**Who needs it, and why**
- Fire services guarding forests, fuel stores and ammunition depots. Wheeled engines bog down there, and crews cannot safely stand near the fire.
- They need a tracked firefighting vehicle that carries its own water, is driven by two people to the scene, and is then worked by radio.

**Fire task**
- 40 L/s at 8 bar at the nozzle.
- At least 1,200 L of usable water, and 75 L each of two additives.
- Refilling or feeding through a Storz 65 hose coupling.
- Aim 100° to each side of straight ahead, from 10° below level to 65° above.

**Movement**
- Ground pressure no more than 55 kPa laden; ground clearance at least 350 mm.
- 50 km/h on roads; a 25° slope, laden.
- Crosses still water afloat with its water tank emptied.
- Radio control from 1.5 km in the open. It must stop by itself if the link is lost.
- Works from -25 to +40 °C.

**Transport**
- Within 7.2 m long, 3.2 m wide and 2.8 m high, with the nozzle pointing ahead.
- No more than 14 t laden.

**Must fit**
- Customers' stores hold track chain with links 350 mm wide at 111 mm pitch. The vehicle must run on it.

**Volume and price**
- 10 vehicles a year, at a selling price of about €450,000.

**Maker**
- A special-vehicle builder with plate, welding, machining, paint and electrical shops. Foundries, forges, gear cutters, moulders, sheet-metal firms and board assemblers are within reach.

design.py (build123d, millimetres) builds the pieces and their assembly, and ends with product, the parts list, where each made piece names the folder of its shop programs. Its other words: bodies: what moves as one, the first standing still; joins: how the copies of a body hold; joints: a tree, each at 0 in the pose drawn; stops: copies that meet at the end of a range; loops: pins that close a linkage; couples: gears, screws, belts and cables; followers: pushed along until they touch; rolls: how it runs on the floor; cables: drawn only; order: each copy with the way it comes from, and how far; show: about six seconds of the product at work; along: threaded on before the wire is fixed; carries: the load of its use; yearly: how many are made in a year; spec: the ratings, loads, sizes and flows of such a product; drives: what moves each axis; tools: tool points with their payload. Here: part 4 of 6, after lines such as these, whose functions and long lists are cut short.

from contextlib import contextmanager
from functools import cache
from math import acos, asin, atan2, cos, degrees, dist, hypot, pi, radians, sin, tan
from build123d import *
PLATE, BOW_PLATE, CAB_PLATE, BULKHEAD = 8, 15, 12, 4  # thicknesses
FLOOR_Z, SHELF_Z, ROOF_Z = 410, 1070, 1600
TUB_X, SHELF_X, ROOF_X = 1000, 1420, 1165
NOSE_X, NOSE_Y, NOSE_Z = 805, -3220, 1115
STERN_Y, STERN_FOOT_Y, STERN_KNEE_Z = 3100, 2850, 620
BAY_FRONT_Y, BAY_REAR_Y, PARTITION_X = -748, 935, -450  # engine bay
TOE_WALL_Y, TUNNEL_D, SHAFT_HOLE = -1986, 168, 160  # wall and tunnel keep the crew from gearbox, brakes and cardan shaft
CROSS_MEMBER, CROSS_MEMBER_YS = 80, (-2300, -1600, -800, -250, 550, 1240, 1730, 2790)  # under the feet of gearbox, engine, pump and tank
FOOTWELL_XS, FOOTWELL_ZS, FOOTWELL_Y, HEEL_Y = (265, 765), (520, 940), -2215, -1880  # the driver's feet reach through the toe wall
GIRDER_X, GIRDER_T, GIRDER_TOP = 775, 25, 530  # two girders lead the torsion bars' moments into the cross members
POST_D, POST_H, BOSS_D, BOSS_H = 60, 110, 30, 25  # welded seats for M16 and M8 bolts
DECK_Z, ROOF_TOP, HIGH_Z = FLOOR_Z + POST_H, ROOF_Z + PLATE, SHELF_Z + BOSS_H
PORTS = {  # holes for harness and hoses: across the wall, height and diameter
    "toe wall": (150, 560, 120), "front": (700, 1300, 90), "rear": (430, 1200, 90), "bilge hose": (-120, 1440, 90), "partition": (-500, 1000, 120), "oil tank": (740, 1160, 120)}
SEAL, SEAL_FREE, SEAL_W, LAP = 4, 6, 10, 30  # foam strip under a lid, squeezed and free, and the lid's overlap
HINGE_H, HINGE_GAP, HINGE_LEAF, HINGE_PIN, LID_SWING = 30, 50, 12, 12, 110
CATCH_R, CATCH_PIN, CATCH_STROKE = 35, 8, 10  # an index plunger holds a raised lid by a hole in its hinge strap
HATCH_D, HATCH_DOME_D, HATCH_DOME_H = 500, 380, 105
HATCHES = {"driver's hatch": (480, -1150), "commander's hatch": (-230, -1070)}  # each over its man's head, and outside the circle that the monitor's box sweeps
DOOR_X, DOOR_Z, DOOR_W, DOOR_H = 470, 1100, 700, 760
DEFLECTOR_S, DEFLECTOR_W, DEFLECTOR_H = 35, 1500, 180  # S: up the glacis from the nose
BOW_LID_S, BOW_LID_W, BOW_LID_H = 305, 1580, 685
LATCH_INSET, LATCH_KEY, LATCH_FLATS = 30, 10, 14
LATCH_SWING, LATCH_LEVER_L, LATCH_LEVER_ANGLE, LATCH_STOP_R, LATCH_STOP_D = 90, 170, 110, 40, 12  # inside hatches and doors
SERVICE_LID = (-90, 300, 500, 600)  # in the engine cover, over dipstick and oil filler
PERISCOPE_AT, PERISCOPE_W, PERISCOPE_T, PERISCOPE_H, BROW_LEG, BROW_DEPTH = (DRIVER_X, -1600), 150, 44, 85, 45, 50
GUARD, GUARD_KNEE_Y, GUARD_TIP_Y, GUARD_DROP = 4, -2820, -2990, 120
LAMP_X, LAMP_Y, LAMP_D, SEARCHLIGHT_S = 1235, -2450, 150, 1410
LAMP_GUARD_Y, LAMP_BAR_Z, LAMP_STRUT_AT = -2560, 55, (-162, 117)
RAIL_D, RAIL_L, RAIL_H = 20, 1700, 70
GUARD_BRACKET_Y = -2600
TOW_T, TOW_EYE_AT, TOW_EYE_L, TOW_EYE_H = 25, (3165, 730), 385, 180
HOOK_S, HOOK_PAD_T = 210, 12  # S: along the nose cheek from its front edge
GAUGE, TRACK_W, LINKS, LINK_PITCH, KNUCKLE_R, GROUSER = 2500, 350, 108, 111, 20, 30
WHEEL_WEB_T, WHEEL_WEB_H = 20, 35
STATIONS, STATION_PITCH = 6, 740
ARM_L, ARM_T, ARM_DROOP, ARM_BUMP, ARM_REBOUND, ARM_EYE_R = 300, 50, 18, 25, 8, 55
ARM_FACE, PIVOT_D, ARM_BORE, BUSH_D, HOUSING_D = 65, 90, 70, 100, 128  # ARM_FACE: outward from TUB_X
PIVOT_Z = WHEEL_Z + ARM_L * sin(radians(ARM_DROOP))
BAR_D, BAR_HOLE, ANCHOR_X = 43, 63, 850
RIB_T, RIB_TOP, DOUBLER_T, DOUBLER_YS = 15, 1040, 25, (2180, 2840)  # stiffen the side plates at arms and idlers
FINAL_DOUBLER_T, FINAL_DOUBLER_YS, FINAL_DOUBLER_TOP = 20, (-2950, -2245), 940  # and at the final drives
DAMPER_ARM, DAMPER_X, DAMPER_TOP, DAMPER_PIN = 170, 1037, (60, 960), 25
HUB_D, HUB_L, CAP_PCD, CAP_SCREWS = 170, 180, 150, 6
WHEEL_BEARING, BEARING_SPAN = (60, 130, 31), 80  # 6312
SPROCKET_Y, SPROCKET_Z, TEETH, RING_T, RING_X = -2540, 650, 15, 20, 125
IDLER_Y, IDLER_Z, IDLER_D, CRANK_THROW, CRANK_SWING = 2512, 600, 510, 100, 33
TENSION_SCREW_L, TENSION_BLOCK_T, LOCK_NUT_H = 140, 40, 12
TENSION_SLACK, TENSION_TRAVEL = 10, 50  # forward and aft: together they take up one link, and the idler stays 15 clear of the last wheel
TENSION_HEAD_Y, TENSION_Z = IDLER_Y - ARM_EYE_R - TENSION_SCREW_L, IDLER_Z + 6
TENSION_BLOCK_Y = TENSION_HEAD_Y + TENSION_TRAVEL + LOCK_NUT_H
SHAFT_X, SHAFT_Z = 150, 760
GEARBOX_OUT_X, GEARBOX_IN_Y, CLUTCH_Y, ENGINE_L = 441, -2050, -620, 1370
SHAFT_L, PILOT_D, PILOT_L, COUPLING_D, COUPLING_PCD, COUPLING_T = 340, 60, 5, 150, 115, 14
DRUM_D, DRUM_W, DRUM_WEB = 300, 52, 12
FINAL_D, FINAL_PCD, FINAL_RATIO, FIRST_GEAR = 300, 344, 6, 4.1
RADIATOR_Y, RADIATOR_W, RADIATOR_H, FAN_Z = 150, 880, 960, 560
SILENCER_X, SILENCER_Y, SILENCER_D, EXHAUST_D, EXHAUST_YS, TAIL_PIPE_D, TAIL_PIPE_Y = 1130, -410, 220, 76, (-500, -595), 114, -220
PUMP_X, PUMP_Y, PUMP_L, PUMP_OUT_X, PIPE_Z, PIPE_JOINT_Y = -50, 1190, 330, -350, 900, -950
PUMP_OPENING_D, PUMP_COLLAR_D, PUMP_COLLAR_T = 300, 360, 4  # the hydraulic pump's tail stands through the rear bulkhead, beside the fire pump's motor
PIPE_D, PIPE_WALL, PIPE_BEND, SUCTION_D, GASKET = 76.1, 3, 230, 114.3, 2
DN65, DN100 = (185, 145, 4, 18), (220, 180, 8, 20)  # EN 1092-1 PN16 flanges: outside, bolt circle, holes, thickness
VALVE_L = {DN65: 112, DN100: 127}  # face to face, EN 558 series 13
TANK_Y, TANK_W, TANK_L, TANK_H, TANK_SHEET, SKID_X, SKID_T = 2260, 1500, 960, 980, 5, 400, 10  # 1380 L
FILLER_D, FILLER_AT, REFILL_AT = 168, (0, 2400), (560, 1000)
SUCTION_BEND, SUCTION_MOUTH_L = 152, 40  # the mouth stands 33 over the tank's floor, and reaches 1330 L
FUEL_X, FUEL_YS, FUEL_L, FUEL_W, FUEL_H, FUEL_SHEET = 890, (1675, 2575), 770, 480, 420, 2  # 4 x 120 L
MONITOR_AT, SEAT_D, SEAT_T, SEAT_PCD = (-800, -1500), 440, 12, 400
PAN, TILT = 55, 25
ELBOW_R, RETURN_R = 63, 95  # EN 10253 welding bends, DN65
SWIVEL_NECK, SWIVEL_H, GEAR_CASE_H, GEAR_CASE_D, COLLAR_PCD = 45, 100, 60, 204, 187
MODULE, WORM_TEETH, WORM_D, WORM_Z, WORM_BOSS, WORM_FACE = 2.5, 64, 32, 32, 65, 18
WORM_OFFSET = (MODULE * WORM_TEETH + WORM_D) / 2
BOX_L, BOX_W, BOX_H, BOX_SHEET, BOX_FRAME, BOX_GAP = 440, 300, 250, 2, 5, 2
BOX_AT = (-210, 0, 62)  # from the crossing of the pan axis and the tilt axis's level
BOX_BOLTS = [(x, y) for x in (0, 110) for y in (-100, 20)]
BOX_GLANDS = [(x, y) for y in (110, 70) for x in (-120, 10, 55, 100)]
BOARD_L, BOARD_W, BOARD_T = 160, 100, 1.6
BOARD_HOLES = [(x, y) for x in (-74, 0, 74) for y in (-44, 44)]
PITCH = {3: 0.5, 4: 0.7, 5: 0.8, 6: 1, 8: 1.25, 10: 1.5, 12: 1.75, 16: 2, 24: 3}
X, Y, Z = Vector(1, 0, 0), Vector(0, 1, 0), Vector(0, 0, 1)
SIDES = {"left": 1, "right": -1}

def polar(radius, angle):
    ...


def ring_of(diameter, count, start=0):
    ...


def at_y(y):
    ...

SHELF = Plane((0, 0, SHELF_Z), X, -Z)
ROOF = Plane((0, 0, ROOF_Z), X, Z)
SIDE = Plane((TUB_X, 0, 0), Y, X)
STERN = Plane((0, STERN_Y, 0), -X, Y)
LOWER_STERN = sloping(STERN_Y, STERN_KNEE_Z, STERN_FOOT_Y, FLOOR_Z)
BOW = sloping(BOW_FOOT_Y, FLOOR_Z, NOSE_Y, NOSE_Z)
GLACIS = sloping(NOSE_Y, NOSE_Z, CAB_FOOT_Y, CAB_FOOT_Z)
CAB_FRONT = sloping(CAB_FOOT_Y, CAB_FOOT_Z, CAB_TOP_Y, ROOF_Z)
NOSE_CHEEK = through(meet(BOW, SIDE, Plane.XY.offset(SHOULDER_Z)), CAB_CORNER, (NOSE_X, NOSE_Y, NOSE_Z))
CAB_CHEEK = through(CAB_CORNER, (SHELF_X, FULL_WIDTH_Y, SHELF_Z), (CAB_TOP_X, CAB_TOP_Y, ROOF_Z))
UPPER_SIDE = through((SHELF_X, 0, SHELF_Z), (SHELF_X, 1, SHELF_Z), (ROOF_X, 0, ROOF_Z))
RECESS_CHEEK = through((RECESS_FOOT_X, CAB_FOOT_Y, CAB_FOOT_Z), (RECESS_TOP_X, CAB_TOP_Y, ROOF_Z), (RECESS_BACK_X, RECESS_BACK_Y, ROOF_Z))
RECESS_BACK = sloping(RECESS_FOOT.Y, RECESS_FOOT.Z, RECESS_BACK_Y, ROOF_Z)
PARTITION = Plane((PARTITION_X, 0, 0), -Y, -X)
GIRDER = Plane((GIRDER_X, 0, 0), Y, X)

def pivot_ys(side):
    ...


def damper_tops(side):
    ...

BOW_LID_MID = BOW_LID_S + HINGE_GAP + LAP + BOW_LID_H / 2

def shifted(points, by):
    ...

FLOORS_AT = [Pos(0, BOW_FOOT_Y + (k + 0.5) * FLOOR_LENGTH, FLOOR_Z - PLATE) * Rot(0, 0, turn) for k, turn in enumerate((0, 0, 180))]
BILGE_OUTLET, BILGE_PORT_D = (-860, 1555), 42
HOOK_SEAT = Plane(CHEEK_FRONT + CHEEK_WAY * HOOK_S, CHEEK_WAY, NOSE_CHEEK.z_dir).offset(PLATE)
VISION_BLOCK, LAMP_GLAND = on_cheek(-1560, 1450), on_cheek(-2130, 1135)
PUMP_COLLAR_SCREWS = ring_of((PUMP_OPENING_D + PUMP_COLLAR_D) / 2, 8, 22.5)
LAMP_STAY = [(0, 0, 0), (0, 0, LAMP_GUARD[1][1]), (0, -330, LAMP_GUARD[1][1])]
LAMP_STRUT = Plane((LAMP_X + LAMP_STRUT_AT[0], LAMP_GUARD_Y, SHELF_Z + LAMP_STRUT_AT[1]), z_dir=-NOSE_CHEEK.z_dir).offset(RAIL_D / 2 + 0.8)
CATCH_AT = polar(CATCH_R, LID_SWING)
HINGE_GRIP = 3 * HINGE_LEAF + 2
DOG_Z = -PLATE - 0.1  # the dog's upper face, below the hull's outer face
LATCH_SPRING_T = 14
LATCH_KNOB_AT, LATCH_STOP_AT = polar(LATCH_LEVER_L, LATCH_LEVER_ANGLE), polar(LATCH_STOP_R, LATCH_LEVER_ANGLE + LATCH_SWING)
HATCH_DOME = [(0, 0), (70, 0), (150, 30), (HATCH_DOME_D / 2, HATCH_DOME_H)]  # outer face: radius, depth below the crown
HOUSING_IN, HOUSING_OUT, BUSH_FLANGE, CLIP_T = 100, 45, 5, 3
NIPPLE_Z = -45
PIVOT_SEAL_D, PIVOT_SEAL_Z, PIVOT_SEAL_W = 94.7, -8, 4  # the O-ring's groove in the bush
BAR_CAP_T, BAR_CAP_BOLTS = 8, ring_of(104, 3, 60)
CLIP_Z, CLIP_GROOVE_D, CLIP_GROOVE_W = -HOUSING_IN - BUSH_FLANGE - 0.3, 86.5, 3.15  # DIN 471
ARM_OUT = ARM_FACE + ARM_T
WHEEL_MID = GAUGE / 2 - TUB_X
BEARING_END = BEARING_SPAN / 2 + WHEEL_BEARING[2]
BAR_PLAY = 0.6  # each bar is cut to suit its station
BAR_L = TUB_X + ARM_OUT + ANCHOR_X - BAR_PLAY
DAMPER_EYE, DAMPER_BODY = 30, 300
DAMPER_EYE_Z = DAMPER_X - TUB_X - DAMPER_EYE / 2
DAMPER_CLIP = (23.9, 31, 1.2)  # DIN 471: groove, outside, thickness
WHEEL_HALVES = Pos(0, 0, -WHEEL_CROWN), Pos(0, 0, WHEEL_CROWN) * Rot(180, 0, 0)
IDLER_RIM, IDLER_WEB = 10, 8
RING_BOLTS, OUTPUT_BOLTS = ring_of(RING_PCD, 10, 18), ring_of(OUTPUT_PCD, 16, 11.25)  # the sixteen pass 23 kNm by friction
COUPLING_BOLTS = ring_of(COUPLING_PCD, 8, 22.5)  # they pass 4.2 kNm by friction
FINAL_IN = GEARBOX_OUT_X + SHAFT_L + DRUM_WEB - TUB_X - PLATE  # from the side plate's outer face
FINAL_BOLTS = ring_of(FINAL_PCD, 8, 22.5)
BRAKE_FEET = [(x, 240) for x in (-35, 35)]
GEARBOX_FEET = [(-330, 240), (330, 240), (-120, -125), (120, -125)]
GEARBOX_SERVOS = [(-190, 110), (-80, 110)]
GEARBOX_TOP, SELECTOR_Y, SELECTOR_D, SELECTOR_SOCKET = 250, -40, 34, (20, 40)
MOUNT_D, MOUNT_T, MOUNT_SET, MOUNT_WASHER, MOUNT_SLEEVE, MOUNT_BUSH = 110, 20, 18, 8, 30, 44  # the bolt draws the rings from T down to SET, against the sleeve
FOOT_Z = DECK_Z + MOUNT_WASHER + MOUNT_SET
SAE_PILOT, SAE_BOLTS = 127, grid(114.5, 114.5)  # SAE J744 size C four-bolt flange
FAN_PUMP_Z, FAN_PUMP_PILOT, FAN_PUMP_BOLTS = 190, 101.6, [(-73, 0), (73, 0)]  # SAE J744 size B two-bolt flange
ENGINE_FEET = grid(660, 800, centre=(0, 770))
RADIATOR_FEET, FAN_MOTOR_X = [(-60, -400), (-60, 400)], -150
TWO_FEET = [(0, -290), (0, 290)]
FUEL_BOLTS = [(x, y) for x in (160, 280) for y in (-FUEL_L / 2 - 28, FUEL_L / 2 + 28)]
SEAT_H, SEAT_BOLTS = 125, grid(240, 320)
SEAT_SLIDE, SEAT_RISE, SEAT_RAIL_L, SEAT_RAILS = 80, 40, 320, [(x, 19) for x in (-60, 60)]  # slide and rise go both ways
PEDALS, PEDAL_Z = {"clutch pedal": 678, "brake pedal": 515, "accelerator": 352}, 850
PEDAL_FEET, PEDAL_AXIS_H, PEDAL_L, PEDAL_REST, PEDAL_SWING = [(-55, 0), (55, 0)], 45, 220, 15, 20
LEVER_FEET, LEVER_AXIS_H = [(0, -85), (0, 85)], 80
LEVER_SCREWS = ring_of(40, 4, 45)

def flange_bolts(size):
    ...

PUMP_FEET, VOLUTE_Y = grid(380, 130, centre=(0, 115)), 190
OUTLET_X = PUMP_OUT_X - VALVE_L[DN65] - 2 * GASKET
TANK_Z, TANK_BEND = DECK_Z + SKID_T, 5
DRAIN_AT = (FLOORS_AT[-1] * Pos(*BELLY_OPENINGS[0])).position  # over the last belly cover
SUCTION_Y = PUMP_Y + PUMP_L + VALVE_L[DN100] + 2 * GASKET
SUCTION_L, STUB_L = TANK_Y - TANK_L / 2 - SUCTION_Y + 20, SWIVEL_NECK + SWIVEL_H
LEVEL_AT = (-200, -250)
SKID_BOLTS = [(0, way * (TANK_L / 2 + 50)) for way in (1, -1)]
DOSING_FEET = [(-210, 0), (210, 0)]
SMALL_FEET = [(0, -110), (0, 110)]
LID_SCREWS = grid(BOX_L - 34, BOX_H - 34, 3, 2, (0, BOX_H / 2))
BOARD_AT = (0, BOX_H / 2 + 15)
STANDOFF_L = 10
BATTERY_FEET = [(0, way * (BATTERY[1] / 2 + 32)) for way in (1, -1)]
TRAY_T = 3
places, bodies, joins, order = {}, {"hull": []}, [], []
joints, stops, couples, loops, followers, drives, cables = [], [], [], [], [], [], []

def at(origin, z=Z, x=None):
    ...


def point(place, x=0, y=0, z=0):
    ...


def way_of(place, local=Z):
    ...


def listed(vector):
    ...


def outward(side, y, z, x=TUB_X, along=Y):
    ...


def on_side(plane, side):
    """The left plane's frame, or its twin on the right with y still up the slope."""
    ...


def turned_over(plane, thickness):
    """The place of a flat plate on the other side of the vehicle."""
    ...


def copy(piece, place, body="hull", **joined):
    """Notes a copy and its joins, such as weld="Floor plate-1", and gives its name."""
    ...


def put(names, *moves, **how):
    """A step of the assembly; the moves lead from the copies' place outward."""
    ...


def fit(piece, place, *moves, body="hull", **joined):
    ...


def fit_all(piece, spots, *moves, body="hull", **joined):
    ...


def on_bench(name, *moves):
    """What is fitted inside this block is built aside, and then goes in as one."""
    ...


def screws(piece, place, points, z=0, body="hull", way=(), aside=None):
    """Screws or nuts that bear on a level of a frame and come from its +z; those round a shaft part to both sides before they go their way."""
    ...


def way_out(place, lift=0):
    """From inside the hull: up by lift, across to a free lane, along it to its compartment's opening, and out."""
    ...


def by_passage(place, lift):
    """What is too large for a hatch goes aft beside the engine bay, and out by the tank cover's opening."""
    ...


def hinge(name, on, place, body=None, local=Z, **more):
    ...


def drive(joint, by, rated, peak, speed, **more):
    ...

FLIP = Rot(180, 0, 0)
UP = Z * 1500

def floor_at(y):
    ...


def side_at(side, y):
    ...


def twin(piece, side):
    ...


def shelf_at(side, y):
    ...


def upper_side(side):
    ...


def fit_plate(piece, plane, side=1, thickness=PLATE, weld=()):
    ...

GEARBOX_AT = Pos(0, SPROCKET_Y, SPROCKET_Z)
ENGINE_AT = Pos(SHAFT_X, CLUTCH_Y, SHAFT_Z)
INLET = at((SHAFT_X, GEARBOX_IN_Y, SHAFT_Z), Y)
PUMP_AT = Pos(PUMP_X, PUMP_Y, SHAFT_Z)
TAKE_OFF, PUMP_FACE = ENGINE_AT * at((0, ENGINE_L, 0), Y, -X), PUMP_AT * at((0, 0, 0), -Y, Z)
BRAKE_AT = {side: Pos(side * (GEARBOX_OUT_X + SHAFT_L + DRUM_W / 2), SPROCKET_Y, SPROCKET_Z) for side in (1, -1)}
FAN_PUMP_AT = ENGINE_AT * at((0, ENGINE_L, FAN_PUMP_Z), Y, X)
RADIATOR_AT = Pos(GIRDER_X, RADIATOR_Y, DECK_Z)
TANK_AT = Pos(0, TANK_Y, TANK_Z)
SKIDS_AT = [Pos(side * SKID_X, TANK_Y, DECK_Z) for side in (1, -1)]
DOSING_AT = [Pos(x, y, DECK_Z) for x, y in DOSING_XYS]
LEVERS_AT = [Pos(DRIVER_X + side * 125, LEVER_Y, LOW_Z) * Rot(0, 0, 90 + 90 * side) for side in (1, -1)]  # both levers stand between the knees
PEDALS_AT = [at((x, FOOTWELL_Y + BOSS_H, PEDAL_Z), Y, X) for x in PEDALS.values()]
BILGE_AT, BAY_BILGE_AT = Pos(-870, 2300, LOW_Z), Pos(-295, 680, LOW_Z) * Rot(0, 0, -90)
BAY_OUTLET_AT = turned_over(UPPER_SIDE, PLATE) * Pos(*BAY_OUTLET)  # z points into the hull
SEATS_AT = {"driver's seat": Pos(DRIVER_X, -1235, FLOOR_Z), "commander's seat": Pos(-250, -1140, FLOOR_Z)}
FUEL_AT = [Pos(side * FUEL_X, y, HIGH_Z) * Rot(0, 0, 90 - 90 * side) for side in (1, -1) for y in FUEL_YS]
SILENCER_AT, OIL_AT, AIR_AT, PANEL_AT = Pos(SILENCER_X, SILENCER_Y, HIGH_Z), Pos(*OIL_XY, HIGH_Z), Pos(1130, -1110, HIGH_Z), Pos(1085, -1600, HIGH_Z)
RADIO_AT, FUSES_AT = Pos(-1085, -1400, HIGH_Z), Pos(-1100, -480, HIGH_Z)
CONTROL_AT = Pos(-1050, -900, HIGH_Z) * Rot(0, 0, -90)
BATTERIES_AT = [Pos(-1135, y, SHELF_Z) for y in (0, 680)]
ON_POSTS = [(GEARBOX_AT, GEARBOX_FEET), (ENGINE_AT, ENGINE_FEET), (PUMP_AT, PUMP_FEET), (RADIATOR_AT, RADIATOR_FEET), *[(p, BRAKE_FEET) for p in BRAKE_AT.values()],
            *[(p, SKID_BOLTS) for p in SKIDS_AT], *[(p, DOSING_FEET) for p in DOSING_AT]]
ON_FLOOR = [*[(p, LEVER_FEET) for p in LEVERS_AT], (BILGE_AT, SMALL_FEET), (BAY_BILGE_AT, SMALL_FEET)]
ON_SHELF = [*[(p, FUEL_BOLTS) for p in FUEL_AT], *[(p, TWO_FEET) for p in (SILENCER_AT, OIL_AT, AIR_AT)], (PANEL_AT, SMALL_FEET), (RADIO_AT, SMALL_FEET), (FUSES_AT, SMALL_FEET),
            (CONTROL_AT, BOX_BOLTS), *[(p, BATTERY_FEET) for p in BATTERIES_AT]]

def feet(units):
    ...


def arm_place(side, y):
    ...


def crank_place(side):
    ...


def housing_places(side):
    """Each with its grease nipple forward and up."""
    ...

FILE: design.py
def weld_tub():
    for k, place in enumerate(FLOORS_AT):
        fit("Floor plate", place, *[UP] * (k > 0), weld=[f"Floor plate-{k}"] * (k > 0))
    members = {y: copy("Cross member", outward(1, y, FLOOR_Z + CROSS_MEMBER / 2, 1 - TUB_X), weld=floor_at(y)) for y in CROSS_MEMBER_YS}
    put(members.values(), UP)
    put([copy("Mount pad", Pos(p.X, p.Y, FLOOR_Z + CROSS_MEMBER), weld=members[round(p.Y)]) for p in feet(ON_POSTS) if round(p.Y) in members], UP)
    put([copy("Post", Pos(p.X, p.Y, FLOOR_Z), weld=floor_at(p.Y)) for p in feet(ON_POSTS) if round(p.Y) not in members], UP)
    put([copy("Boss", Pos(p.X, p.Y, FLOOR_Z), weld=floor_at(p.Y)) for p in feet(ON_FLOOR)], UP)
    girders = fit_all("Anchor girder", [GIRDER.location, GIRDER.offset(-2 * GIRDER_X - GIRDER_T).location], UP, weld=[*[f"Floor plate-{k}" for k in (1, 2, 3)], *list(members.values())[:-1]])
    bars = [(side, y) for side in (1, -1) for y in pivot_ys(side)]
    put([copy("Bar anchor", outward(1, y, PIVOT_Z, -side * (ANCHOR_X - ARM_T / 2) - ARM_T / 2), weld=[floor_at(y), girders[side > 0]]) for side, y in bars], UP)
    put([copy("Bar stop", outward(-side, y, PIVOT_Z, ANCHOR_X), weld=f"Bar anchor-{k + 1}") for k, (side, y) in enumerate(bars)], UP)
    fit_all("Seat base", SEATS_AT.values(), UP, weld="Floor plate-1")
    for name, side in SIDES.items():
        front = fit_plate(f"{name.title()} front side", SIDE, side, weld=["Floor plate-1", "Floor plate-2"])
        fit_plate(f"{name.title()} rear side", SIDE, side, weld=["Floor plate-2", "Floor plate-3", front])
        fit("Final drive ring", outward(1, 0, 0, side * (TUB_X - FINAL_DOUBLER_T / 2) - FINAL_DOUBLER_T / 2), UP, weld=[front, "Floor plate-1", members[CROSS_MEMBER_YS[0]]])
        doubler = fit("Idler doubler", outward(1, 0, 0, side * (TUB_X - DOUBLER_T / 2) - DOUBLER_T / 2), UP, weld=[side_at(side, IDLER_Y), "Floor plate-3"])
        housings = [copy("Arm housing", p, weld=side_at(side, p.position.Y)) for p in housing_places(side)]
        put(housings, X * side * 300)
        joins.append([housings[-1], doubler, "weld"])
        put([copy("Housing rib", at((side * TUB_X, y - side * RIB_T / 2, PIVOT_Z + HOUSING_D / 2), Y * side, X * -side), weld=[side_at(side, y), housing])
             for y, housing in zip(pivot_ys(side), housings)], UP)
        put([copy("Damper stud", outward(side, y, z), weld=side_at(side, y)) for y, z in damper_tops(side)], X * side * 300)
        eye_y, eye_z = polar(ARM_L, ARM_BUMP - ARM_DROOP)
        spots = [at((side * (TUB_X + PLATE), y + eye_y + side * ARM_T / 2, PIVOT_Z + eye_z + ARM_EYE_R), Y * -side, X * side) for y in pivot_ys(side)]
        put([copy("Bump stop", p, weld=side_at(side, p.position.Y - ARM_T)) for p in spots], X * side * 300)
        fit("Tension block", at((side * (TUB_X + PLATE), TENSION_BLOCK_Y + TENSION_BLOCK_T * (side > 0), TENSION_Z), Y * -side, X * side), X * side * 300, weld=side_at(side, IDLER_Y))
    fronts, rears = [[side_at(side, y) for side in (1, -1)] for y in (NOSE_Y, STERN_Y)]
    fit_plate("Bow plate", BOW, weld=["Floor plate-1", *fronts, "Final drive ring-1", "Final drive ring-2"])
    fit_plate("Lower stern plate", LOWER_STERN, weld=["Floor plate-3", *rears])
    fit_plate("Stern plate", STERN, weld=["Lower stern plate-1", *rears])
    for side in (1, -1):
        front = fit("Front shelf", SHELF.location if side > 0 else turned_over(SHELF, PLATE), X * side * 500, weld=[side_at(side, NOSE_Y), side_at(side, STERN_Y)])
        fit("Rear shelf", SHELF.location if side > 0 else turned_over(SHELF, PLATE), X * side * 500, weld=[side_at(side, STERN_Y), front, "Stern plate-1"])
    put([copy("Boss", Pos(p.X, p.Y, SHELF_Z), weld=shelf_at(p.X, p.Y)) for p in feet(ON_SHELF)], UP)
    fit_all("Battery tray", BATTERIES_AT, UP, weld=shelf_at(-1, 0))
    walls = [fit(piece, at_y(y).location, UP, weld=[floor_at(y), side_at(1, y), shelf_at(1, y), girders[0]]) for piece, y in (("Bulkhead", BAY_FRONT_Y), ("Rear bulkhead", BAY_REAR_Y))]
    fit("Partition", PARTITION.location, UP, weld=[*walls, floor_at(0)])
    fit("Radiator wall", GIRDER.location, UP, weld=[*walls, girders[0]])
    toe_wall = fit("Toe wall", Pos(0, 0, 0), UP, weld=[floor_at(TOE_WALL_Y), *fronts, *girders])
    fit("Shaft tunnel", at((SHAFT_X, TOE_WALL_Y, SHAFT_Z), Y), UP, weld=[toe_wall, walls[0]])
    with on_bench("footwell", Y * 250, UP):
        footwell = fit("Footwell", Pos(0, 0, 0), weld=toe_wall)
        fit_all("Boss", [place * Pos(x, y, -BOSS_H) for place in PEDALS_AT for x, y in PEDAL_FEET], Y * 400, weld=footwell)
        fit_all("Footwell side", [outward(1, 0, 0, x) for x in (FOOTWELL_XS[0], FOOTWELL_XS[1] - BULKHEAD)], Y * 400, weld=[footwell, toe_wall])

def weld_top():
    for name, side in SIDES.items():
        fit_plate("Nose cheek", NOSE_CHEEK, side, weld=["Bow plate-1", side_at(side, NOSE_Y)])
        front = fit_plate(f"{name.title()} upper side", UPPER_SIDE, side, weld=[shelf_at(side, 0)] + ["Bulkhead-1", "Rear bulkhead-1"] * (side > 0))
        fit_plate("Rear upper side", UPPER_SIDE, side, weld=[shelf_at(side, STERN_Y), front, "Stern plate-1"])
        fit_plate("Cab cheek", CAB_CHEEK, side, weld=[shelf_at(side, 0), front, side_at(side, NOSE_Y)])
    both = lambda piece: [f"{piece}-1", f"{piece}-2"]
    fit_plate("Glacis", GLACIS, weld=["Bow plate-1", *both("Nose cheek")])
    fit_plate("Recess back", RECESS_BACK, weld="Glacis-1")
    for side in (1, -1):
        cheek = fit_plate("Recess cheek", RECESS_CHEEK, side, weld=["Glacis-1", "Recess back-1"])
        fit_plate("Cab front", CAB_FRONT, side, CAB_PLATE, weld=["Glacis-1", cheek, twin("Cab cheek", side)])
    uppers = [upper_side(side) for side in (1, -1)]
    fit_plate("Cab roof", ROOF, weld=[*uppers, *both("Cab cheek"), *both("Cab front"), *both("Recess cheek"), "Recess back-1"])
    fit_plate("Engine roof", ROOF, weld=[*uppers, "Cab roof-1", "Bulkhead-1", "Rear bulkhead-1", "Partition-1", "Radiator wall-1"])
    fit_plate("Rear roof", ROOF, weld=[*both("Rear upper side"), "Engine roof-1", "Stern plate-1"])


def weld_fittings():
    for name, side in SIDES.items():
        seat = on_side(HOOK_SEAT, side)
        pad = fit("Hook pad", seat * Rot(0, 0, 90 - 90 * side), way_of(seat) * 300, weld=twin("Nose cheek", side))
        fit("Towing hook", seat * at((0, side * TOW_T / 2, HOOK_PAD_T), Y * -side, X * side), way_of(seat) * 300, weld=pad)
        guard = fit(f"{name.title()} track guard", Pos(0, 0, SHELF_Z), (side * 500, -200, 0), weld=[shelf_at(side, 0), side_at(side, NOSE_Y)])
        bracket = at((side * (TUB_X + PLATE), GUARD_BRACKET_Y + side * PLATE / 2, SHELF_Z - GUARD), Y * -side, X * side)
        fit("Guard bracket", bracket, X * side * 500, weld=[guard, side_at(side, NOSE_Y)])
        fit("Towing eye", outward(side, *TOW_EYE_AT, TUB_X + PLATE), X * side * 500, weld=side_at(side, STERN_Y))
        fit("Lamp bracket", Pos(side * LAMP_X, LAMP_Y, SHELF_Z), UP, weld=guard)
        foot = at((side * LAMP_X, LAMP_GUARD_Y, SHELF_Z), Y * -side, X * side)
        strut = fit("Lamp guard strut", on_side(LAMP_STRUT, side), UP, weld=twin("Nose cheek", side))
        loop = fit("Lamp guard", foot, X * side * 300, weld=[guard, strut])
        fit("Lamp guard bar", foot * at((0, LAMP_BAR_Z, 0), X), Y * -700, weld=loop)
        fit("Lamp guard stay", Pos(point(foot, 60) + Y * (RAIL_D / 2 - LAMP_STAY[2][1])), UP, weld=[guard, loop])
        slope = on_side(UPPER_SIDE.offset(PLATE), side)
        for y, plate in ((0, upper_side(side)), (2100, twin("Rear upper side", side))):
            rail = slope * Pos(side * y, 520, 0)
            posts = fit_all("Handrail post", [rail * Pos(way * RAIL_L / 6, 0, 0) for way in (1, -1)], way_of(slope) * 300, weld=plate)
            fit("Handrail", rail, way_of(slope) * 300, weld=[plate, *posts])
        fit("Vision block brow", on_side(VISION_BLOCK, side), way_of(on_side(VISION_BLOCK, side)) * 200, weld=twin("Cab cheek", side))
    fit("Lamp bracket", GLACIS.offset(PLATE).location * Pos(0, SEARCHLIGHT_S, 0), UP, weld="Glacis-1")
    fit("Vision block brow", Pos(*PERISCOPE_AT, ROOF_TOP) * at((0, BROW_DEPTH / 2, BROW_LEG), -Y, X), UP, weld="Cab roof-1")
    fit_all("Hatch coaming", HATCH_AT.values(), UP, weld="Cab roof-1")
    for name in LIDS:
        if name != "engine lid":
            weld_lugs(name)


def weld_lugs(name):
    place, half, hinges, base = LIDS[name]
    *spots, last = [hinge_place(place, half, x + dx) for x in hinges for dx in (-1.5 * HINGE_LEAF - 1, HINGE_LEAF / 2 + 1)]
    put([*[copy("Hinge lug", spot, weld=base) for spot in spots], copy("Catch lug" if name in CAUGHT else "Hinge lug", last, weld=base)], way_of(place) * 200)


def hinge_place(place, half, x):
    return place * at((x, -half - HINGE_GAP, HINGE_H), X, Y)


HATCH_AT = {name: Pos(x, y, ROOF_TOP) * Rot(0, 0, 180) for name, (x, y) in HATCHES.items()}
GLACIS_TOP = GLACIS.offset(PLATE).location
LIDS = {  # the frame under its middle, from there to its hinged edge, its hinges, and what they stand on
    **{name: (place * Pos(0, 0, PLATE), HATCH_D / 2 + LAP, (-60, 60), f"Hatch coaming-{k + 1}") for k, (name, place) in enumerate(HATCH_AT.items())},
    **{f"{name} door": (at((side * DOOR_X, STERN_Y + PLATE, DOOR_Z), Y, Z * -side), DOOR_W / 2 + LAP, (-250, 250), "Stern plate-1") for name, side in SIDES.items()},
    "gearbox lid": (GLACIS_TOP * Pos(0, BOW_LID_MID, 0), BOW_LID_H / 2 + LAP, (-600, 600), "Glacis-1"),
    "wave deflector": (GLACIS_TOP * Pos(0, DEFLECTOR_S + HINGE_GAP + DEFLECTOR_H / 2, 0), DEFLECTOR_H / 2, (-480, 480), "Glacis-1"),
    "engine lid": (at((*SERVICE_LID[:2], ROOF_TOP + PLATE), Z, -Y), SERVICE_LID[2] / 2 + LAP, (-200, 200), "Engine cover-1"),
}
CAUGHT = [*HATCHES, "gearbox lid", "engine lid"]  # a catch holds these open


def fit_lid(name, piece, seal, latches, handles, lever=False):
    """The lid is built with its latches; it slides toward its hinge to get them past the rim."""
    place, half, hinges, base = LIDS[name]
    out, top, along, after = way_of(place), SEAL + PLATE, way_of(place, X), {}
    fit(seal, place * Pos(0, 50 * (not latches), 0), out * 200, glue=base)
    with on_bench(name, *[way_of(place, Y) * -20] * bool(latches), out * 400):
        leaf = fit(piece, place * Pos(0, 0, SEAL), body=name)
        straps = fit_all("Hinge strap", [hinge_place(place, half, x - HINGE_LEAF / 2) for x in hinges], out * 200, body=name, weld=leaf)
        if handles:
            fit_all("Handle", [place * handle * Pos(0, 0, top) for handle in handles], out * 200, body=name, weld=leaf)
        if piece == "Hatch ring":
            (r0, z0), (r1, z1) = HATCH_DOME[-2:]
            fit("Hatch dome", place * Pos(0, 0, top + z1 + 3 * cos(atan2(z1 - z0, r1 - r0))) * FLIP, out * 200, body=name, weld=leaf)
        for k, x in enumerate(latches):
            latch, spot = f"{name} latch" + f" {k + 1}" * (len(latches) > 1), place * Pos(x, half - LAP - LATCH_INSET, 0) * Rot(0, 0, 90)
            pin = lever and fit("Latch stop", spot * Pos(*LATCH_STOP_AT, SEAL) * FLIP, out * -40, body=name, weld=leaf)
            fit("Latch spindle", spot * Pos(0, 0, top), out * 100, body=latch)
            spring = fit("Latch spring", spot * Pos(0, 0, (SEAL + DOG_Z - LATCH_SPRING_T) / 2), out * -40, body=latch)
            dog = fit("Latch lever" if lever else "Latch dog", spot * Pos(0, 0, DOG_Z - PLATE), out * -40, body=latch)
            fit("Latch washer", spot * Pos(0, 0, DOG_Z - PLATE - 2), out * -40, body=latch)
            screws("Bolt M8x16", spot * FLIP, [(0, 0)], PLATE + 2 - DOG_Z, latch)
            if lever:
                fit("Latch knob", spot * Pos(*LATCH_KNOB_AT, DOG_Z - PLATE) * FLIP, out * -40, body=latch)
                stops.extend({"joint": latch, "at": end, "between": [dog, pin]} for end in (0, LATCH_SWING))
            hinge(latch, name, spot, holds_by=[spring, leaf], **({"range": [0, LATCH_SWING]} if lever else {}))
            after[latch] = LATCH_SWING
    for x in hinges:
        head = hinge_place(place, half, x + HINGE_GRIP / 2)
        fit("Hinge pin", head, along * 50)
        fit("E-clip", head * Pos(0, 0, -HINGE_GRIP - 1.42) * Rot(0, 0, -90), out * 60)
    hinge(name, "hull", hinge_place(place, half, 0), range=[0, LID_SWING], holds_by="hand", **({"after": after} if after else {}))
    stops.append({"joint": name, "at": LID_SWING, "between": [straps[0], base]})
    if name in CAUGHT:
        catch, seat = f"{name} catch", hinge_place(place, half, hinges[-1] + HINGE_GRIP / 2) * Pos(*CATCH_AT, 0)
        pair = [copy("Lid catch", seat), copy("Lid catch pin", seat, catch)]
        put(pair, along * 50)
        joints.append({"name": catch, "type": "slide", "on": "hull", "moves": catch, "at": listed(seat.position), "axis": listed(-along), "range": [0, CATCH_STROKE],
                       "after": {**after, name: LID_SWING}, "holds_by": pair})
        stops.extend({"joint": catch, "at": end, "between": pair[::-1]} for end in (0, CATCH_STROKE))


def fit_wheel(name, carrier, place, road):
    """A hub with its bearings and seal, and the road wheel or idler on it."""
    out = way_of(place)
    with on_bench(name, out * 400):
        if road:  # the halves are welded rim to rim on the web, the tyre is moulded over them, and then the hub is welded in and bored
            inner = fit("Road wheel half", place * WHEEL_HALVES[0], body=name)
            web = fit("Road wheel web", place * Pos(0, 0, -WHEEL_WEB_T / 2), out * 100, body=name, weld=inner)
            outer = fit("Road wheel half", place * WHEEL_HALVES[1], out * 100, body=name, weld=[inner, web])
            tread = fit("Road wheel tyre", place, out * 200, body=name, overmould=[inner, outer])
            hub = fit("Road wheel hub", place, out * 200, body=name, weld=[inner, outer])
        else:
            hub = fit("Idler hub", place, body=name)
            discs = [fit("Idler disc", place * Pos(0, 0, way * 22 - IDLER_WEB / 2), out * way * 200, body=name, weld=hub) for way in (1, -1)]
            tread = fit("Idler rim", place, out * 200, body=name, weld=discs)
        for way in (-1, 1):
            seat = place * Pos(0, 0, way * (BEARING_SPAN + WHEEL_BEARING[2]) / 2 - WHEEL_BEARING[2] / 2)
            if way > 0:
                fit("Bearing spacer", place * Pos(0, 0, -BEARING_SPAN / 2), out * 200, body=carrier)
            put([copy("Wheel bearing inner", seat, carrier), copy("Wheel bearing outer", seat, name, press=hub)], out * way * 100)
        fit("Hub seal", place * Pos(0, 0, 2 - HUB_L / 2), out * -100, body=name, press=hub)
    fit("Hub nut", place * Pos(0, 0, BEARING_END), out * 100, body=carrier)
    fit("Hub cap", place * Pos(0, 0, HUB_L / 2), out * 100, body=name)
    screws("Bolt M8x20", place, ring_of(CAP_PCD, CAP_SCREWS, 30), HUB_L / 2 + 7, name)
    hinge(name, carrier, at(place.position, X))
    return tread


def fit_arm(name, place, piece, journal, spindle, length):
    """An arm or crank in its two bushes; gives the arm and the wheel's place."""
    out, housing = way_of(place), f"Arm housing-{len(places.get('Arm bush', [])) // 2 + 1}"
    bush = fit("Arm bush", place * Pos(0, 0, HOUSING_OUT), out * 100, press=housing)
    fit("Pivot seal", place * Pos(0, 0, HOUSING_OUT + PIVOT_SEAL_Z), out * 100, press=bush)
    fit("Arm bush", place * Pos(0, 0, -HOUSING_IN) * FLIP, out * -44, *way_out(place * Pos(0, 0, -HOUSING_IN - 24), 200), press=housing)
    wheel = place * Pos(length, 0, WHEEL_MID)
    with on_bench(name, out * 400):
        arm = fit(piece, place * Pos(0, 0, ARM_FACE), body=name)
        fit(journal, place, out * -100, body=name, press=[arm] * (journal == "Crank shaft"), weld=arm)
        fit(spindle, wheel, out * 100, body=name, press=arm, weld=arm)
    fit("Pivot circlip", place * Pos(0, 0, CLIP_Z - CLIP_T - 0.1), out * -25, body=name)
    return arm, wheel


treads = {1: {}, -1: {}}


def fit_suspension(side_name, side):
    for k, y in enumerate(pivot_ys(side)):
        name, place = f"{side_name} arm {k + 1}", arm_place(side, y)
        out, number, damped = way_of(place), k + 1 + STATIONS * (side < 0), k in (0, STATIONS - 1)
        if damped:
            top, eye = Vector(side * DAMPER_X, y + DAMPER_TOP[0], DAMPER_TOP[1]), point(place, DAMPER_ARM, 0, DAMPER_X - TUB_X)
            tube, rod = f"{side_name} damper {k + 1}", f"{side_name} damper rod {k + 1}"
            put([copy("Damper tube", at(top, out, eye - top), tube), copy("Damper rod", at(eye, out, eye - top), rod)], out * 300)
            fit("Damper circlip", at(top, out) * Pos(0, 0, DAMPER_EYE / 2 + 0.35), out * 50)
            hinge(tube, "hull", at(top, X))
            joints.append({"name": rod, "type": "slide", "on": tube, "moves": rod, "at": listed(eye), "axis": listed((eye - top).normalized()), "range": [-80, 40]})
            loops.append({"between": [rod, name], "at": listed(eye), "axis": [1, 0, 0]})
        arm, wheel = fit_arm(name, place, "Swing arm", "Pivot tube", "Wheel spindle", ARM_L)
        if damped:
            pin = place * Pos(DAMPER_ARM, 0, 0)
            fit("Damper spacer", pin * Pos(0, 0, ARM_FACE), Z * -200, body=name)
            fit("Damper pin", pin, out * 150, body=name)
            fit("Damper circlip", at(point(pin, z=DAMPER_EYE_Z - DAMPER_CLIP[2] - 0.35), out, -Z), out * -8, Z * -200, body=name)
        bar = fit("Torsion bar", place * Pos(0, 0, BAR_PLAY / 2 - TUB_X - ANCHOR_X), out * (BAR_L + 50))
        fit("Bar cap", place * Pos(0, 0, ARM_OUT), out * 100, body=name)
        screws("Bolt M8x20", place, BAR_CAP_BOLTS, ARM_OUT + BAR_CAP_T, name)
        hinge(name, "hull", at(place.position, X), range=[-ARM_REBOUND, ARM_BUMP], flexes=bar)
        stops.append({"joint": name, "at": ARM_BUMP, "between": [arm, f"Bump stop-{number}"]})
        waiting.append((f"{side_name} wheel {k + 1}", name, wheel, True))
    name, place = f"{side_name} crank", crank_place(side)
    tensioner, lock, head = f"{side_name} tensioner", f"{side_name} lock nut", at((side * (TUB_X + ARM_FACE + ARM_T / 2), TENSION_HEAD_Y, TENSION_Z), -Y)
    with on_bench(tensioner, Y * -105, X * side * 300):
        screw = fit(f"Bolt M24x{TENSION_SCREW_L}", head, body=tensioner)
        nut = fit("Lock nut", head * Pos(0, 0, -TENSION_TRAVEL - LOCK_NUT_H), Y * 130, body=lock)
    keeper = fit("Lock nut", head * Pos(0, 0, -TENSION_TRAVEL - TENSION_SLACK - 2 * LOCK_NUT_H - TENSION_BLOCK_T), Y * 30, X * side * 300, body=tensioner)
    crank, wheel = fit_arm(name, place, "Idler crank", "Crank shaft", "Idler spindle", CRANK_THROW)
    turns, back, block_ = 360 * TENSION_TRAVEL / PITCH[24], 360 * TENSION_SLACK / PITCH[24], twin("Tension block", side)
    thread = {"type": "screw", "at": listed(head.position), "axis": [0, 1, 0], "pitch": PITCH[24]}
    joints.append({"name": tensioner, "on": "hull", "moves": tensioner, **thread, "range": [-back, turns], "after": {lock: -turns}, "holds_by": [nut, block_]})
    joints.append({"name": lock, "on": tensioner, "moves": lock, **thread, "range": [-turns, 0]})
    stops.extend([{"joint": lock, "at": 0, "between": [nut, block_]}, {"joint": lock, "at": -turns, "between": [nut, screw]},
                  {"joint": tensioner, "at": -back, "between": [keeper, block_]}, {"joint": tensioner, "at": turns, "between": [nut, block_]}])
    hinge(name, "hull", at(place.position, X), range=[-degrees(asin(TENSION_SLACK / CRANK_THROW)), CRANK_SWING])
    followers.append({"joint": name, "between": [crank, screw], "toward": -1})
    waiting.append((f"{side_name} idler", name, wheel, False))
    for housing in housing_places(side):
        nipple = housing * at((HOUSING_D / 2, 0, NIPPLE_Z), X)
        fit("Grease nipple", nipple, way_of(nipple) * 12, *way_out(nipple, 150))
    while waiting:
        wheel = waiting.pop(0)
        treads[side][wheel[0]] = fit_wheel(*wheel)


waiting = []


def fit_cab():
    for name, place in zip(PEDALS, PEDALS_AT):
        axis, way = place * Pos(0, 0, PEDAL_AXIS_H), [Y * 350, *way_out(place * Pos(0, 0, 400))]
        pair = [copy("Pedal base", place), copy("Pedal", axis * Rot(PEDAL_REST, 0, 0), name)]
        put(pair, *way)
        screws("Bolt M8x25", place, PEDAL_FEET, 10, way=way)
        hinge(name, "hull", axis, local=-X, range=[0, PEDAL_SWING], holds_by=pair)
    for name, place in zip(SIDES, LEVERS_AT):
        lever, face = f"{name} steering lever", place * at((60, 0, LEVER_AXIS_H), X, Z)
        with on_bench(lever, Z * 110, Y * 300, *way_out(Pos(0, 300, 0) * place)):
            pair = [copy("Lever servo", place), copy("Lever servo output", face, lever)]
            put(pair)
            fit("Steering lever", face, way_of(face) * 50, body=lever)
            screws("Screw M8x20", face, LEVER_SCREWS, 10, lever)
        screws("Bolt M8x25", place, LEVER_FEET, 10, way=way_out(place, 700))
        hinge(lever, "hull", at(face.position, X), range=[-25, 0])
        drive(lever, pair, 120, 200, 60)
    for name, base in SEATS_AT.items():
        place, carriage = base * Pos(0, 0, SEAT_H), f"{name} slide"
        rails, column, seat = copy("Seat rails", place), copy("Seat column", place, carriage), copy("Seat", place, name)
        put([rails, column, seat], *by_passage(place, 330))
        for x, y in SEAT_BOLTS:
            screws("Bolt M8x16", place, [(x, y)], 8, way=[X * x, *way_out(place * Pos(2 * x, y, 0), 700)])
        for joint, on, axis, travel, pair in ((carriage, "hull", Y, SEAT_SLIDE, [column, rails]), (name, carriage, Z, SEAT_RISE, [seat, column])):
            joints.append({"name": joint, "type": "slide", "on": on, "moves": joint, "at": listed(place.position), "axis": listed(axis), "range": [-travel, travel], "holds_by": pair})
            stops.extend({"joint": joint, "at": end, "between": pair} for end in (-travel, travel))


def fit_gearbox():
    outputs = {f"{name} half shaft": outward(side, SPROCKET_Y, SPROCKET_Z, GEARBOX_OUT_X) for name, side in SIDES.items()}
    selectors = {name: GEARBOX_AT * Pos(x, y, GEARBOX_TOP) for name, (x, y) in zip(("gate selector", "gear selector"), GEARBOX_SERVOS)}
    put([copy("Main gearbox", GEARBOX_AT), *[copy(f"{name.split()[0].title()} gearbox output", place, name) for name, place in outputs.items()], copy("Gearbox input", INLET, "cardan"),
         *[copy("Selector shaft", place * Pos(0, SELECTOR_Y, 0), name) for name, place in selectors.items()]], Z * 200, Y * -132, UP)
    screws("Bolt M16x40", GEARBOX_AT, GEARBOX_FEET, DECK_Z - SPROCKET_Z + 15)
    for name, place in selectors.items():
        servo = [copy("Gearbox servo", place), copy("Gearbox servo shaft", place * Pos(0, SELECTOR_Y, 0), name)]
        put(servo, UP)
        screws("Bolt M8x25", place, [(0, -100), (0, 100)], 10)
        hinge(name, "hull", place * Pos(0, SELECTOR_Y, 0), range=[-30, 30])
        drive(name, servo, 40, 70, 120)


def fit_final_drive(name, side):
    """Half shaft, drum and final drive go in through the hull's side, each onto the pilot before it."""
    sprocket, half_shaft, place = f"{name} sprocket", f"{name} half shaft", outward(side, SPROCKET_Y, SPROCKET_Z, TUB_X + PLATE)
    out, flange = way_of(place), outward(side, SPROCKET_Y, SPROCKET_Z, GEARBOX_OUT_X)
    fit("Band brake", BRAKE_AT[side], out * -200, UP)
    screws("Bolt M16x40", BRAKE_AT[side], BRAKE_FEET, DECK_Z - SPROCKET_Z + 15, way=[Y * 30, out * -150, UP])
    fit("Half shaft", flange, out * 1000, body=half_shaft)
    screws("Bolt M12x30", flange, COUPLING_BOLTS, COUPLING_T, half_shaft, [UP], Y * 80)
    with on_bench(f"{name} final drive", out * 600):
        unit = [copy("Final drive", place), copy("Final drive output", place, sprocket), copy("Final drive input", place * Pos(0, 0, FINAL_IN) * FLIP, half_shaft)]
        put(unit)
        fit("Brake drum", place * Pos(0, 0, FINAL_IN - DRUM_WEB), out * -150, body=half_shaft)
    screws("Bolt M16x50", place, FINAL_BOLTS, 22)
    screws("Bolt M12x45", flange * Pos(0, 0, SHAFT_L) * FLIP, COUPLING_BOLTS, COUPLING_T, half_shaft, [UP], Y * 80)
    middle = outward(side, SPROCKET_Y, SPROCKET_Z, GAUGE / 2)
    with on_bench(sprocket, out * 500):
        fit("Sprocket hub", middle, body=sprocket)
        for end in (middle, middle * FLIP):
            fit("Sprocket ring", end * Pos(0, 0, RING_X - RING_T / 2), way_of(end) * 100, body=sprocket)
            screws("Bolt M16x45", end, RING_BOLTS, RING_X + RING_T / 2, sprocket)
    screws("Bolt M16x45", middle, OUTPUT_BOLTS, 10, sprocket)
    hinge(sprocket, "hull", at(middle.position, X))
    hinge(half_shaft, "hull", at(flange.position, X))
    couples.append({"follows": half_shaft, "drive": sprocket, "ratio": FINAL_RATIO, "between": [unit[2], unit[1]], "unit": True})


def fit_cooling():
    fit("Silencer", SILENCER_AT, Z * 5, X * -120, Y * (RADIATOR_Y - SILENCER_Y), X * -700, UP)
    screws("Bolt M8x25", SILENCER_AT, TWO_FEET, 10, way=[X * -280, Y * 100, UP])
    fit("Oil tank", OIL_AT, Z * 5, Y * -60, X * -238, UP)
    screws("Bolt M8x25", OIL_AT, TWO_FEET, 10, way=[X * -280, Y * -100, UP])
    axis = RADIATOR_AT * at((-85, 0, FAN_Z), X)
    pair = [copy("Radiator", RADIATOR_AT), copy("Radiator fan", axis, "fan")]
    put(pair, Z * 1, X * -130, UP)
    screws("Bolt M16x40", RADIATOR_AT, RADIATOR_FEET, 15, way=[X * -70, UP])
    hinge("fan", "hull", axis)
    drive("fan", pair, 50, 60, 13200)  # 19 cm3 at 180 bar and 44 L/min


def fit_engine():
    clutch, mounts = at((SHAFT_X, CLUTCH_Y, SHAFT_Z), -Y), [Pos(p.X, p.Y, DECK_Z) for p in feet([(ENGINE_AT, ENGINE_FEET)])]
    squeeze = (MOUNT_T - MOUNT_SET) / 2
    fit("Cardan shaft", INLET, Y * (CLUTCH_Y - GEARBOX_IN_Y + 20), UP, body="cardan")
    screws("Bolt M12x30", INLET, COUPLING_BOLTS, COUPLING_T, "cardan", way_out(INLET, 250), X * 45)
    for piece, z in (("Mount washer", 0), ("Mount sleeve", MOUNT_WASHER), ("Engine mount", MOUNT_WASHER - squeeze)):
        fit_all(piece, [place * Pos(0, 0, z) for place in mounts], UP)
    with on_bench("engine", Y * (PILOT_L + 1), UP):
        engine = [copy("Engine", ENGINE_AT), copy("Engine shaft", clutch, "cardan")]
        put(engine)
        fit("Fan pump", FAN_PUMP_AT, Y * 100)
        screws("Bolt M12x35", FAN_PUMP_AT, FAN_PUMP_BOLTS, 16)
    for place in mounts:
        top, clear = place * Pos(0, 0, MOUNT_WASHER + MOUNT_SET + MOUNT_T), Y * (200 if place.position.Y > 0 else -200)
        fit("Mount bush", top * Pos(0, 0, squeeze - MOUNT_T), Z * 22, clear, UP)
        fit("Engine mount", top * Pos(0, 0, -squeeze), Z * 22, clear, UP)
        fit("Mount washer", top * Pos(0, 0, MOUNT_SET), Z * 3, clear, UP)
    screws("Bolt M16x100", ENGINE_AT, ENGINE_FEET, FOOT_Z + MOUNT_T + MOUNT_SET + MOUNT_WASHER - SHAFT_Z, way=[UP], aside=X * 160)
    screws("Bolt M12x30", clutch, COUPLING_BOLTS, COUPLING_T, "cardan", [Y * 100, UP], X * 330)
    wall, from_aft = at((SHAFT_X, BAY_REAR_Y, SHAFT_Z), Y, -X), (Y * 520, UP)
    fit("Hydraulic pump", TAKE_OFF, *from_aft)
    screws("Bolt M12x35", TAKE_OFF, SAE_BOLTS, 16, way=[UP], aside=X * 70)
    fit("Pump collar", wall * Pos(0, 0, -0.5), *from_aft)
    fit("Pump collar ring", wall * Pos(0, 0, PUMP_COLLAR_T), *from_aft)
    screws("Screw M5x16", wall, PUMP_COLLAR_SCREWS, PUMP_COLLAR_T + BULKHEAD, way=from_aft)
    hinge("cardan", "hull", INLET)
    couples.append({"follows": "cardan", "drive": "left half shaft", "ratio": FIRST_GEAR, "between": ["Gearbox input-1", "Left gearbox output-1"], "unit": True})
    # One diesel turns both sprockets, each through its own planetary steering set: a lever's servo slips or opens that side's set, and that
    # side's brake valve slows or holds the track. Ratings and couple are those of first gear, 880 Nm x 4.1 x 6 shared by two; top gear, 0.58, gives 60 km/h
    for name, other in (("left", "right"), ("right", "left")):
        drive(f"{name} sprocket", engine, 9000, 10800, 510, brake=True, **{"with": f"{other} sprocket"})


def fit_box(name, place, board, body, *moves):
    """A welded box with its board and glands, bolted down from inside and then closed."""
    half, side = BOX_W / 2, way_of(place, Y)
    wall = lambda y: place * at((0, y, 0), -Y, X)
    facing = lambda y: place * at((0, y, 0), Y, -X)
    with on_bench(name, *moves):
        floor = fit("Box floor", place, body=body)
        hood = fit("Box hood", place, way_of(place) * 300, body=body, weld=floor)
        back = fit("Box back", wall(BOX_SHEET - half), side * -100, body=body, weld=[floor, hood])
        fit("Box frame", wall(half), side * 100, body=body, weld=[floor, hood])
        if body == "pan":
            fit("Pedestal", MONITOR, Z * -300, body=body, weld=floor)
        holes = shifted(BOARD_HOLES, BOARD_AT)
        fit_all("Standoff", [facing(-half) * Pos(x, y, 0) for x, y in holes], side * -30, body=body, press=back)
        fit(board, facing(STANDOFF_L - half) * Pos(*BOARD_AT, 0), side * 400, body=body)
        screws("Screw M3x8", facing(STANDOFF_L - half), holes, BOARD_T, body)
        fit_all("Cable gland", [place * Pos(x, y, 0) * FLIP for x, y in BOX_GLANDS], way_of(place) * -40, body=body)
    way = [side * 400, *moves[1:]]
    screws("Bolt M8x16", place, BOX_BOLTS, BOX_FRAME, body, [Z * 50, *way])
    fit("Box gasket", wall(half + BOX_GAP + 0.5), *way, body=body)
    fit_all("Lid spacer", [facing(half) * Pos(x, y, 0) for x, y in LID_SCREWS], *way, body=body)
    fit("Box lid", wall(half + BOX_GAP + BOX_SHEET), *way, body=body)
    screws("Screw M5x10", facing(half + BOX_GAP), LID_SCREWS, BOX_SHEET, body, way)


def fit_electrics():
    for name, wall, plane, way in (("toe wall", "Toe wall", at_y(TOE_WALL_Y), -Y), ("front", "Bulkhead", at_y(BAY_FRONT_Y), Y), ("rear", "Rear bulkhead", at_y(BAY_REAR_Y), -Y),
                                   ("bilge hose", "Rear bulkhead", at_y(BAY_REAR_Y), -Y), ("partition", "Partition", GIRDER.offset(PARTITION_X - BULKHEAD - GIRDER_X), X),
                                   ("oil tank", "Radiator wall", GIRDER, -X)):
        across, z, diameter = PORTS[name]
        port = plane.location * Pos(across, z, 0)
        fit("Partition grommet" if diameter > 100 else "Bulkhead grommet", port, way * 100, *way_out(Pos(port.position + way * 100)), press=f"{wall}-1")
    fit("Stern grommet", at((BILGE_OUTLET[0], STERN_Y, BILGE_OUTLET[1]), Y), Y * 100, press="Stern plate-1")
    fit("Stern grommet", BAY_OUTLET_AT, way_of(BAY_OUTLET_AT) * -100, press=upper_side(-1))
    for piece, place, points in (("Radio", RADIO_AT, SMALL_FEET), ("Instrument panel", PANEL_AT, SMALL_FEET), ("Air reservoir", AIR_AT, TWO_FEET),
                                 ("Fuse box", FUSES_AT, SMALL_FEET), ("Bilge pump", BILGE_AT, SMALL_FEET), ("Bilge pump", BAY_BILGE_AT, SMALL_FEET)):
        way = by_passage(place, 5) if place is AIR_AT else way_out(place, 140 * (piece == "Bilge pump"))
        fit(piece, place, *way)
        screws("Bolt M8x25", place, points, 10, way=way)
    fit_box("control box", CONTROL_AT, "Vehicle board", "hull", X * 410, Y * 3000, UP)
    for place in BATTERIES_AT:  # they are changed along the passage and through the tank cover's opening, ahead of the tank
        fit("Battery", place * Pos(0, 0, TRAY_T), *way_out(place, 35))
        fit("Battery strap", place * Pos(0, 0, BOSS_H), *way_out(place, 30))
        screws("Bolt M8x20", place, BATTERY_FEET, BOSS_H + 3, way=way_out(place))


def fit_fuel_tanks():
    for k, place in enumerate(FUEL_AT):
        pads = [place * Pos(0, way * (FUEL_L / 2 - 25), -BOSS_H) for way in (1, -1)]
        fit_all("Fuel tank pad", pads, way_of(place, X) * -650, UP, glue=shelf_at(place.position.X, place.position.Y))
        with on_bench(f"fuel tank {k + 1}", way_of(place, X) * -650, UP):
            tray = fit("Fuel tank tray", place)
            ends = fit_all("Fuel tank end", [place * at((0, y, 0), -Y, X) for y in (FUEL_L / 2 - 4, FUEL_SHEET + 4 - FUEL_L / 2)], UP, weld=tray)
            top = fit("Fuel tank top", place, UP, weld=[tray, *ends])
            fit("Fuel socket", place, UP, weld=top)
        screws("Bolt M8x20", place, FUEL_BOLTS, FUEL_SHEET, way=[way_of(place, X) * -500, UP])


def fit_valve(name, size, place, *moves, stands=0):
    """From the place along its z, between two gaskets; it is open at 0 degrees and shut at 90."""
    middle = valves[name] = place * Pos(0, 0, VALVE_L[{"DN65": DN65, "DN100": DN100}[size]] / 2)
    pair = [copy(f"Valve {size}", place), copy(f"Valve disc {size}", middle * Rot(stands, 0, 0), name)]
    put(pair, *moves)
    hinge(name, "hull", middle, local=X, range=[-stands, 90 - stands])
    drive(name, pair, 60, 90, 15)


valves = {}

def fit_water():
    small, large = VALVE_L[DN65] + 2 * GASKET, VALVE_L[DN100] + 2 * GASKET  # a valve with its two gaskets
    riser_at, joint = Pos(MONITOR_AT[0], 0, 0), at((MONITOR_AT[0], PIPE_JOINT_Y, PIPE_Z), -Y)
    with on_bench("riser", Z * -40, X * 150, Y * 3400, UP):
        riser = fit("Riser", riser_at)
        fit("Flange DN65", joint, Y * 100, weld=riser)
        fit("Flange DN65", at((*MONITOR_AT, ROOF_TOP - GASKET), -Z), Z * 100, weld=riser)
    fit("Gasket DN65", joint * FLIP, Y * 100, X * 190, Y * 3000, UP)
    outlet = at((OUTLET_X, PUMP_Y + VOLUTE_Y, PIPE_Z), -X, Z)
    with on_bench("main pipe", X * 130, Y * 4300):
        pipe = fit("Main pipe", Pos(0, 0, PIPE_Z))
        fit("Flange DN65", joint * Pos(0, 0, -GASKET) * FLIP, Y * -100, weld=pipe)
        fit("Flange DN65", outlet, X * 100, weld=pipe)
    screws("Bolt M16x60", joint * FLIP, flange_bolts(DN65), GASKET + DN65[3], way=[X * 190, Y * 2400, UP])
    screws("Nut M16", joint, flange_bolts(DN65), DN65[3], way=[X * 200, Z * 400, X * 370, UP])
    for place in DOSING_AT:
        fit("Dosing tank", place, Z * 12, X * -200, Y * 400, UP)
        screws("Bolt M16x45", place, DOSING_FEET, 15, way=[Z * 350, Y * 200, X * -150, UP])
    with on_bench("pump", Y * 300, UP):
        put([copy("Pump", PUMP_AT), copy("Pump impeller", PUMP_FACE, "pump")])
        motor = [copy("Hydraulic motor", PUMP_FACE), copy("Hydraulic motor shaft", PUMP_FACE, "pump")]
        put(motor, Y * -100)
        screws("Bolt M12x35", PUMP_FACE, SAE_BOLTS, 16)
    hinge("pump", "hull", PUMP_FACE)
    drive("pump", motor, 250, 290, 15300)
    screws("Bolt M16x40", PUMP_AT, PUMP_FEET, DECK_Z - SHAFT_Z + 15, way=[Y * 300, UP])
    fit_all("Gasket DN65", [outlet * Pos(0, 0, -z) for z in (GASKET, small)], UP)
    fit_valve("monitor valve", "DN65", outlet * Pos(0, 0, GASKET - small), UP)
    screws("Bolt M16x40", outlet, flange_bolts(DN65), DN65[3])
    screws("Bolt M16x40", outlet * FLIP, flange_bolts(DN65), small + DN65[3], way=[UP], aside=Y * 40)
    suction, refill = at((PUMP_X, SUCTION_Y, SHAFT_Z), Y, Z), at((REFILL_AT[0], TANK_Y + TANK_L / 2 + STUB_L - 7, REFILL_AT[1]), Y, Z)
    fit("Gasket DN100", suction * Pos(0, 0, -large), UP)
    fit_valve("tank valve", "DN100", suction * Pos(0, 0, GASKET - large), UP)
    screws("Bolt M16x40", suction * FLIP, flange_bolts(DN100), large + DN100[3], way=[UP], aside=X * 60)
    fit("Gasket DN100", suction * Pos(0, 0, -GASKET), UP)
    with on_bench("water tank", Y * 20, UP):
        shell = fit("Tank shell", TANK_AT)
        fit_all("Tank skid", SKIDS_AT, -UP, weld=shell)
        front = fit("Tank front", TANK_AT * at((0, TANK_SHEET - TANK_L / 2, 0), -Y, X), UP, weld=shell)
        back = fit("Tank back", TANK_AT * at((0, TANK_L / 2, 0), -Y, X), UP, weld=shell)
        fit_all("Tank baffle", [TANK_AT * at((side * SKID_X, 0, (TANK_H + TANK_SHEET) / 2), X, Y) for side in (1, -1)], UP, weld=[shell, front, back])
        stub = fit("Suction stub", suction * Pos(0, 0, 3), Y * -200, weld=front)
        fit("Flange DN100", suction, Y * -100, weld=stub)
        elbow = suction * Pos(0, 0, SUCTION_L + 3) * Rot(0, 0, 180)
        with on_bench("suction bend", UP):
            bend = fit("Suction bend", elbow, weld=stub)
            fit("Suction mouth", elbow * at((SUCTION_BEND, 0, SUCTION_BEND), X), Z * -100, weld=bend)
        drain = at((DRAIN_AT.X, DRAIN_AT.Y, TANK_Z), -Z)
        fit("Drain socket", drain, Z * -100, weld=shell)
        fit("Drain plug", drain, Z * -100)
        stub = fit("Pipe stub", refill * Pos(0, 0, -3) * FLIP, Y * 200, weld=back)
        fit("Flange DN65", refill * FLIP, Y * 100, weld=stub)
        top = fit("Tank top", TANK_AT * Pos(0, 0, TANK_H), UP, weld=[shell, front, back])
        fit("Filler neck", Pos(*FILLER_AT, TANK_Z + TANK_H + TANK_SHEET), UP, weld=top)
        fit("Level sensor", TANK_AT * Pos(*LEVEL_AT, TANK_H + TANK_SHEET), UP, weld=top)
    for place in SKIDS_AT:
        screws("Bolt M16x35", place, SKID_BOLTS, SKID_T)
    screws("Bolt M16x40", suction, flange_bolts(DN100), DN100[3], way=[UP], aside=X * 60)
    fit("Gasket DN65", refill, Y * 500)
    fit_valve("refill valve", "DN65", refill * Pos(0, 0, GASKET), Y * 500, stands=90)
    screws("Bolt M16x40", refill * FLIP, flange_bolts(DN65), DN65[3])
    fit("Gasket DN65", refill * Pos(0, 0, small - GASKET), Y * 500)
    fit("Refill coupling", refill * Pos(0, 0, small), Y * 500)
    screws("Bolt M16x40", refill, flange_bolts(DN65), small + DN65[3])


BASE_Z = ROOF_TOP + SEAT_T + GASKET
TILT_Z = BASE_Z + 2 + SWIVEL_NECK + SWIVEL_H + ELBOW_R
MONITOR = Pos(*MONITOR_AT, TILT_Z) * Rot(0, 0, -90 - PAN)  # x is the way it points, y its left
PAN_SWIVEL = MONITOR * at((0, 0, -ELBOW_R - SWIVEL_H), Z, Y)
TILT_SWIVEL = MONITOR * at((2 * RETURN_R, ELBOW_R + SWIVEL_NECK, 0), Y, -Z)
BARREL = MONITOR * at((2 * RETURN_R, 0, 0), (cos(radians(TILT)), 0, sin(radians(TILT))), Y)
MONITOR_BOX = MONITOR * Pos(*BOX_AT)
WORMS = {"pan": PAN_SWIVEL * at((0, WORM_OFFSET, WORM_Z), X, -Y), "tilt": TILT_SWIVEL * at((0, WORM_OFFSET, WORM_Z), -X, -Y)}
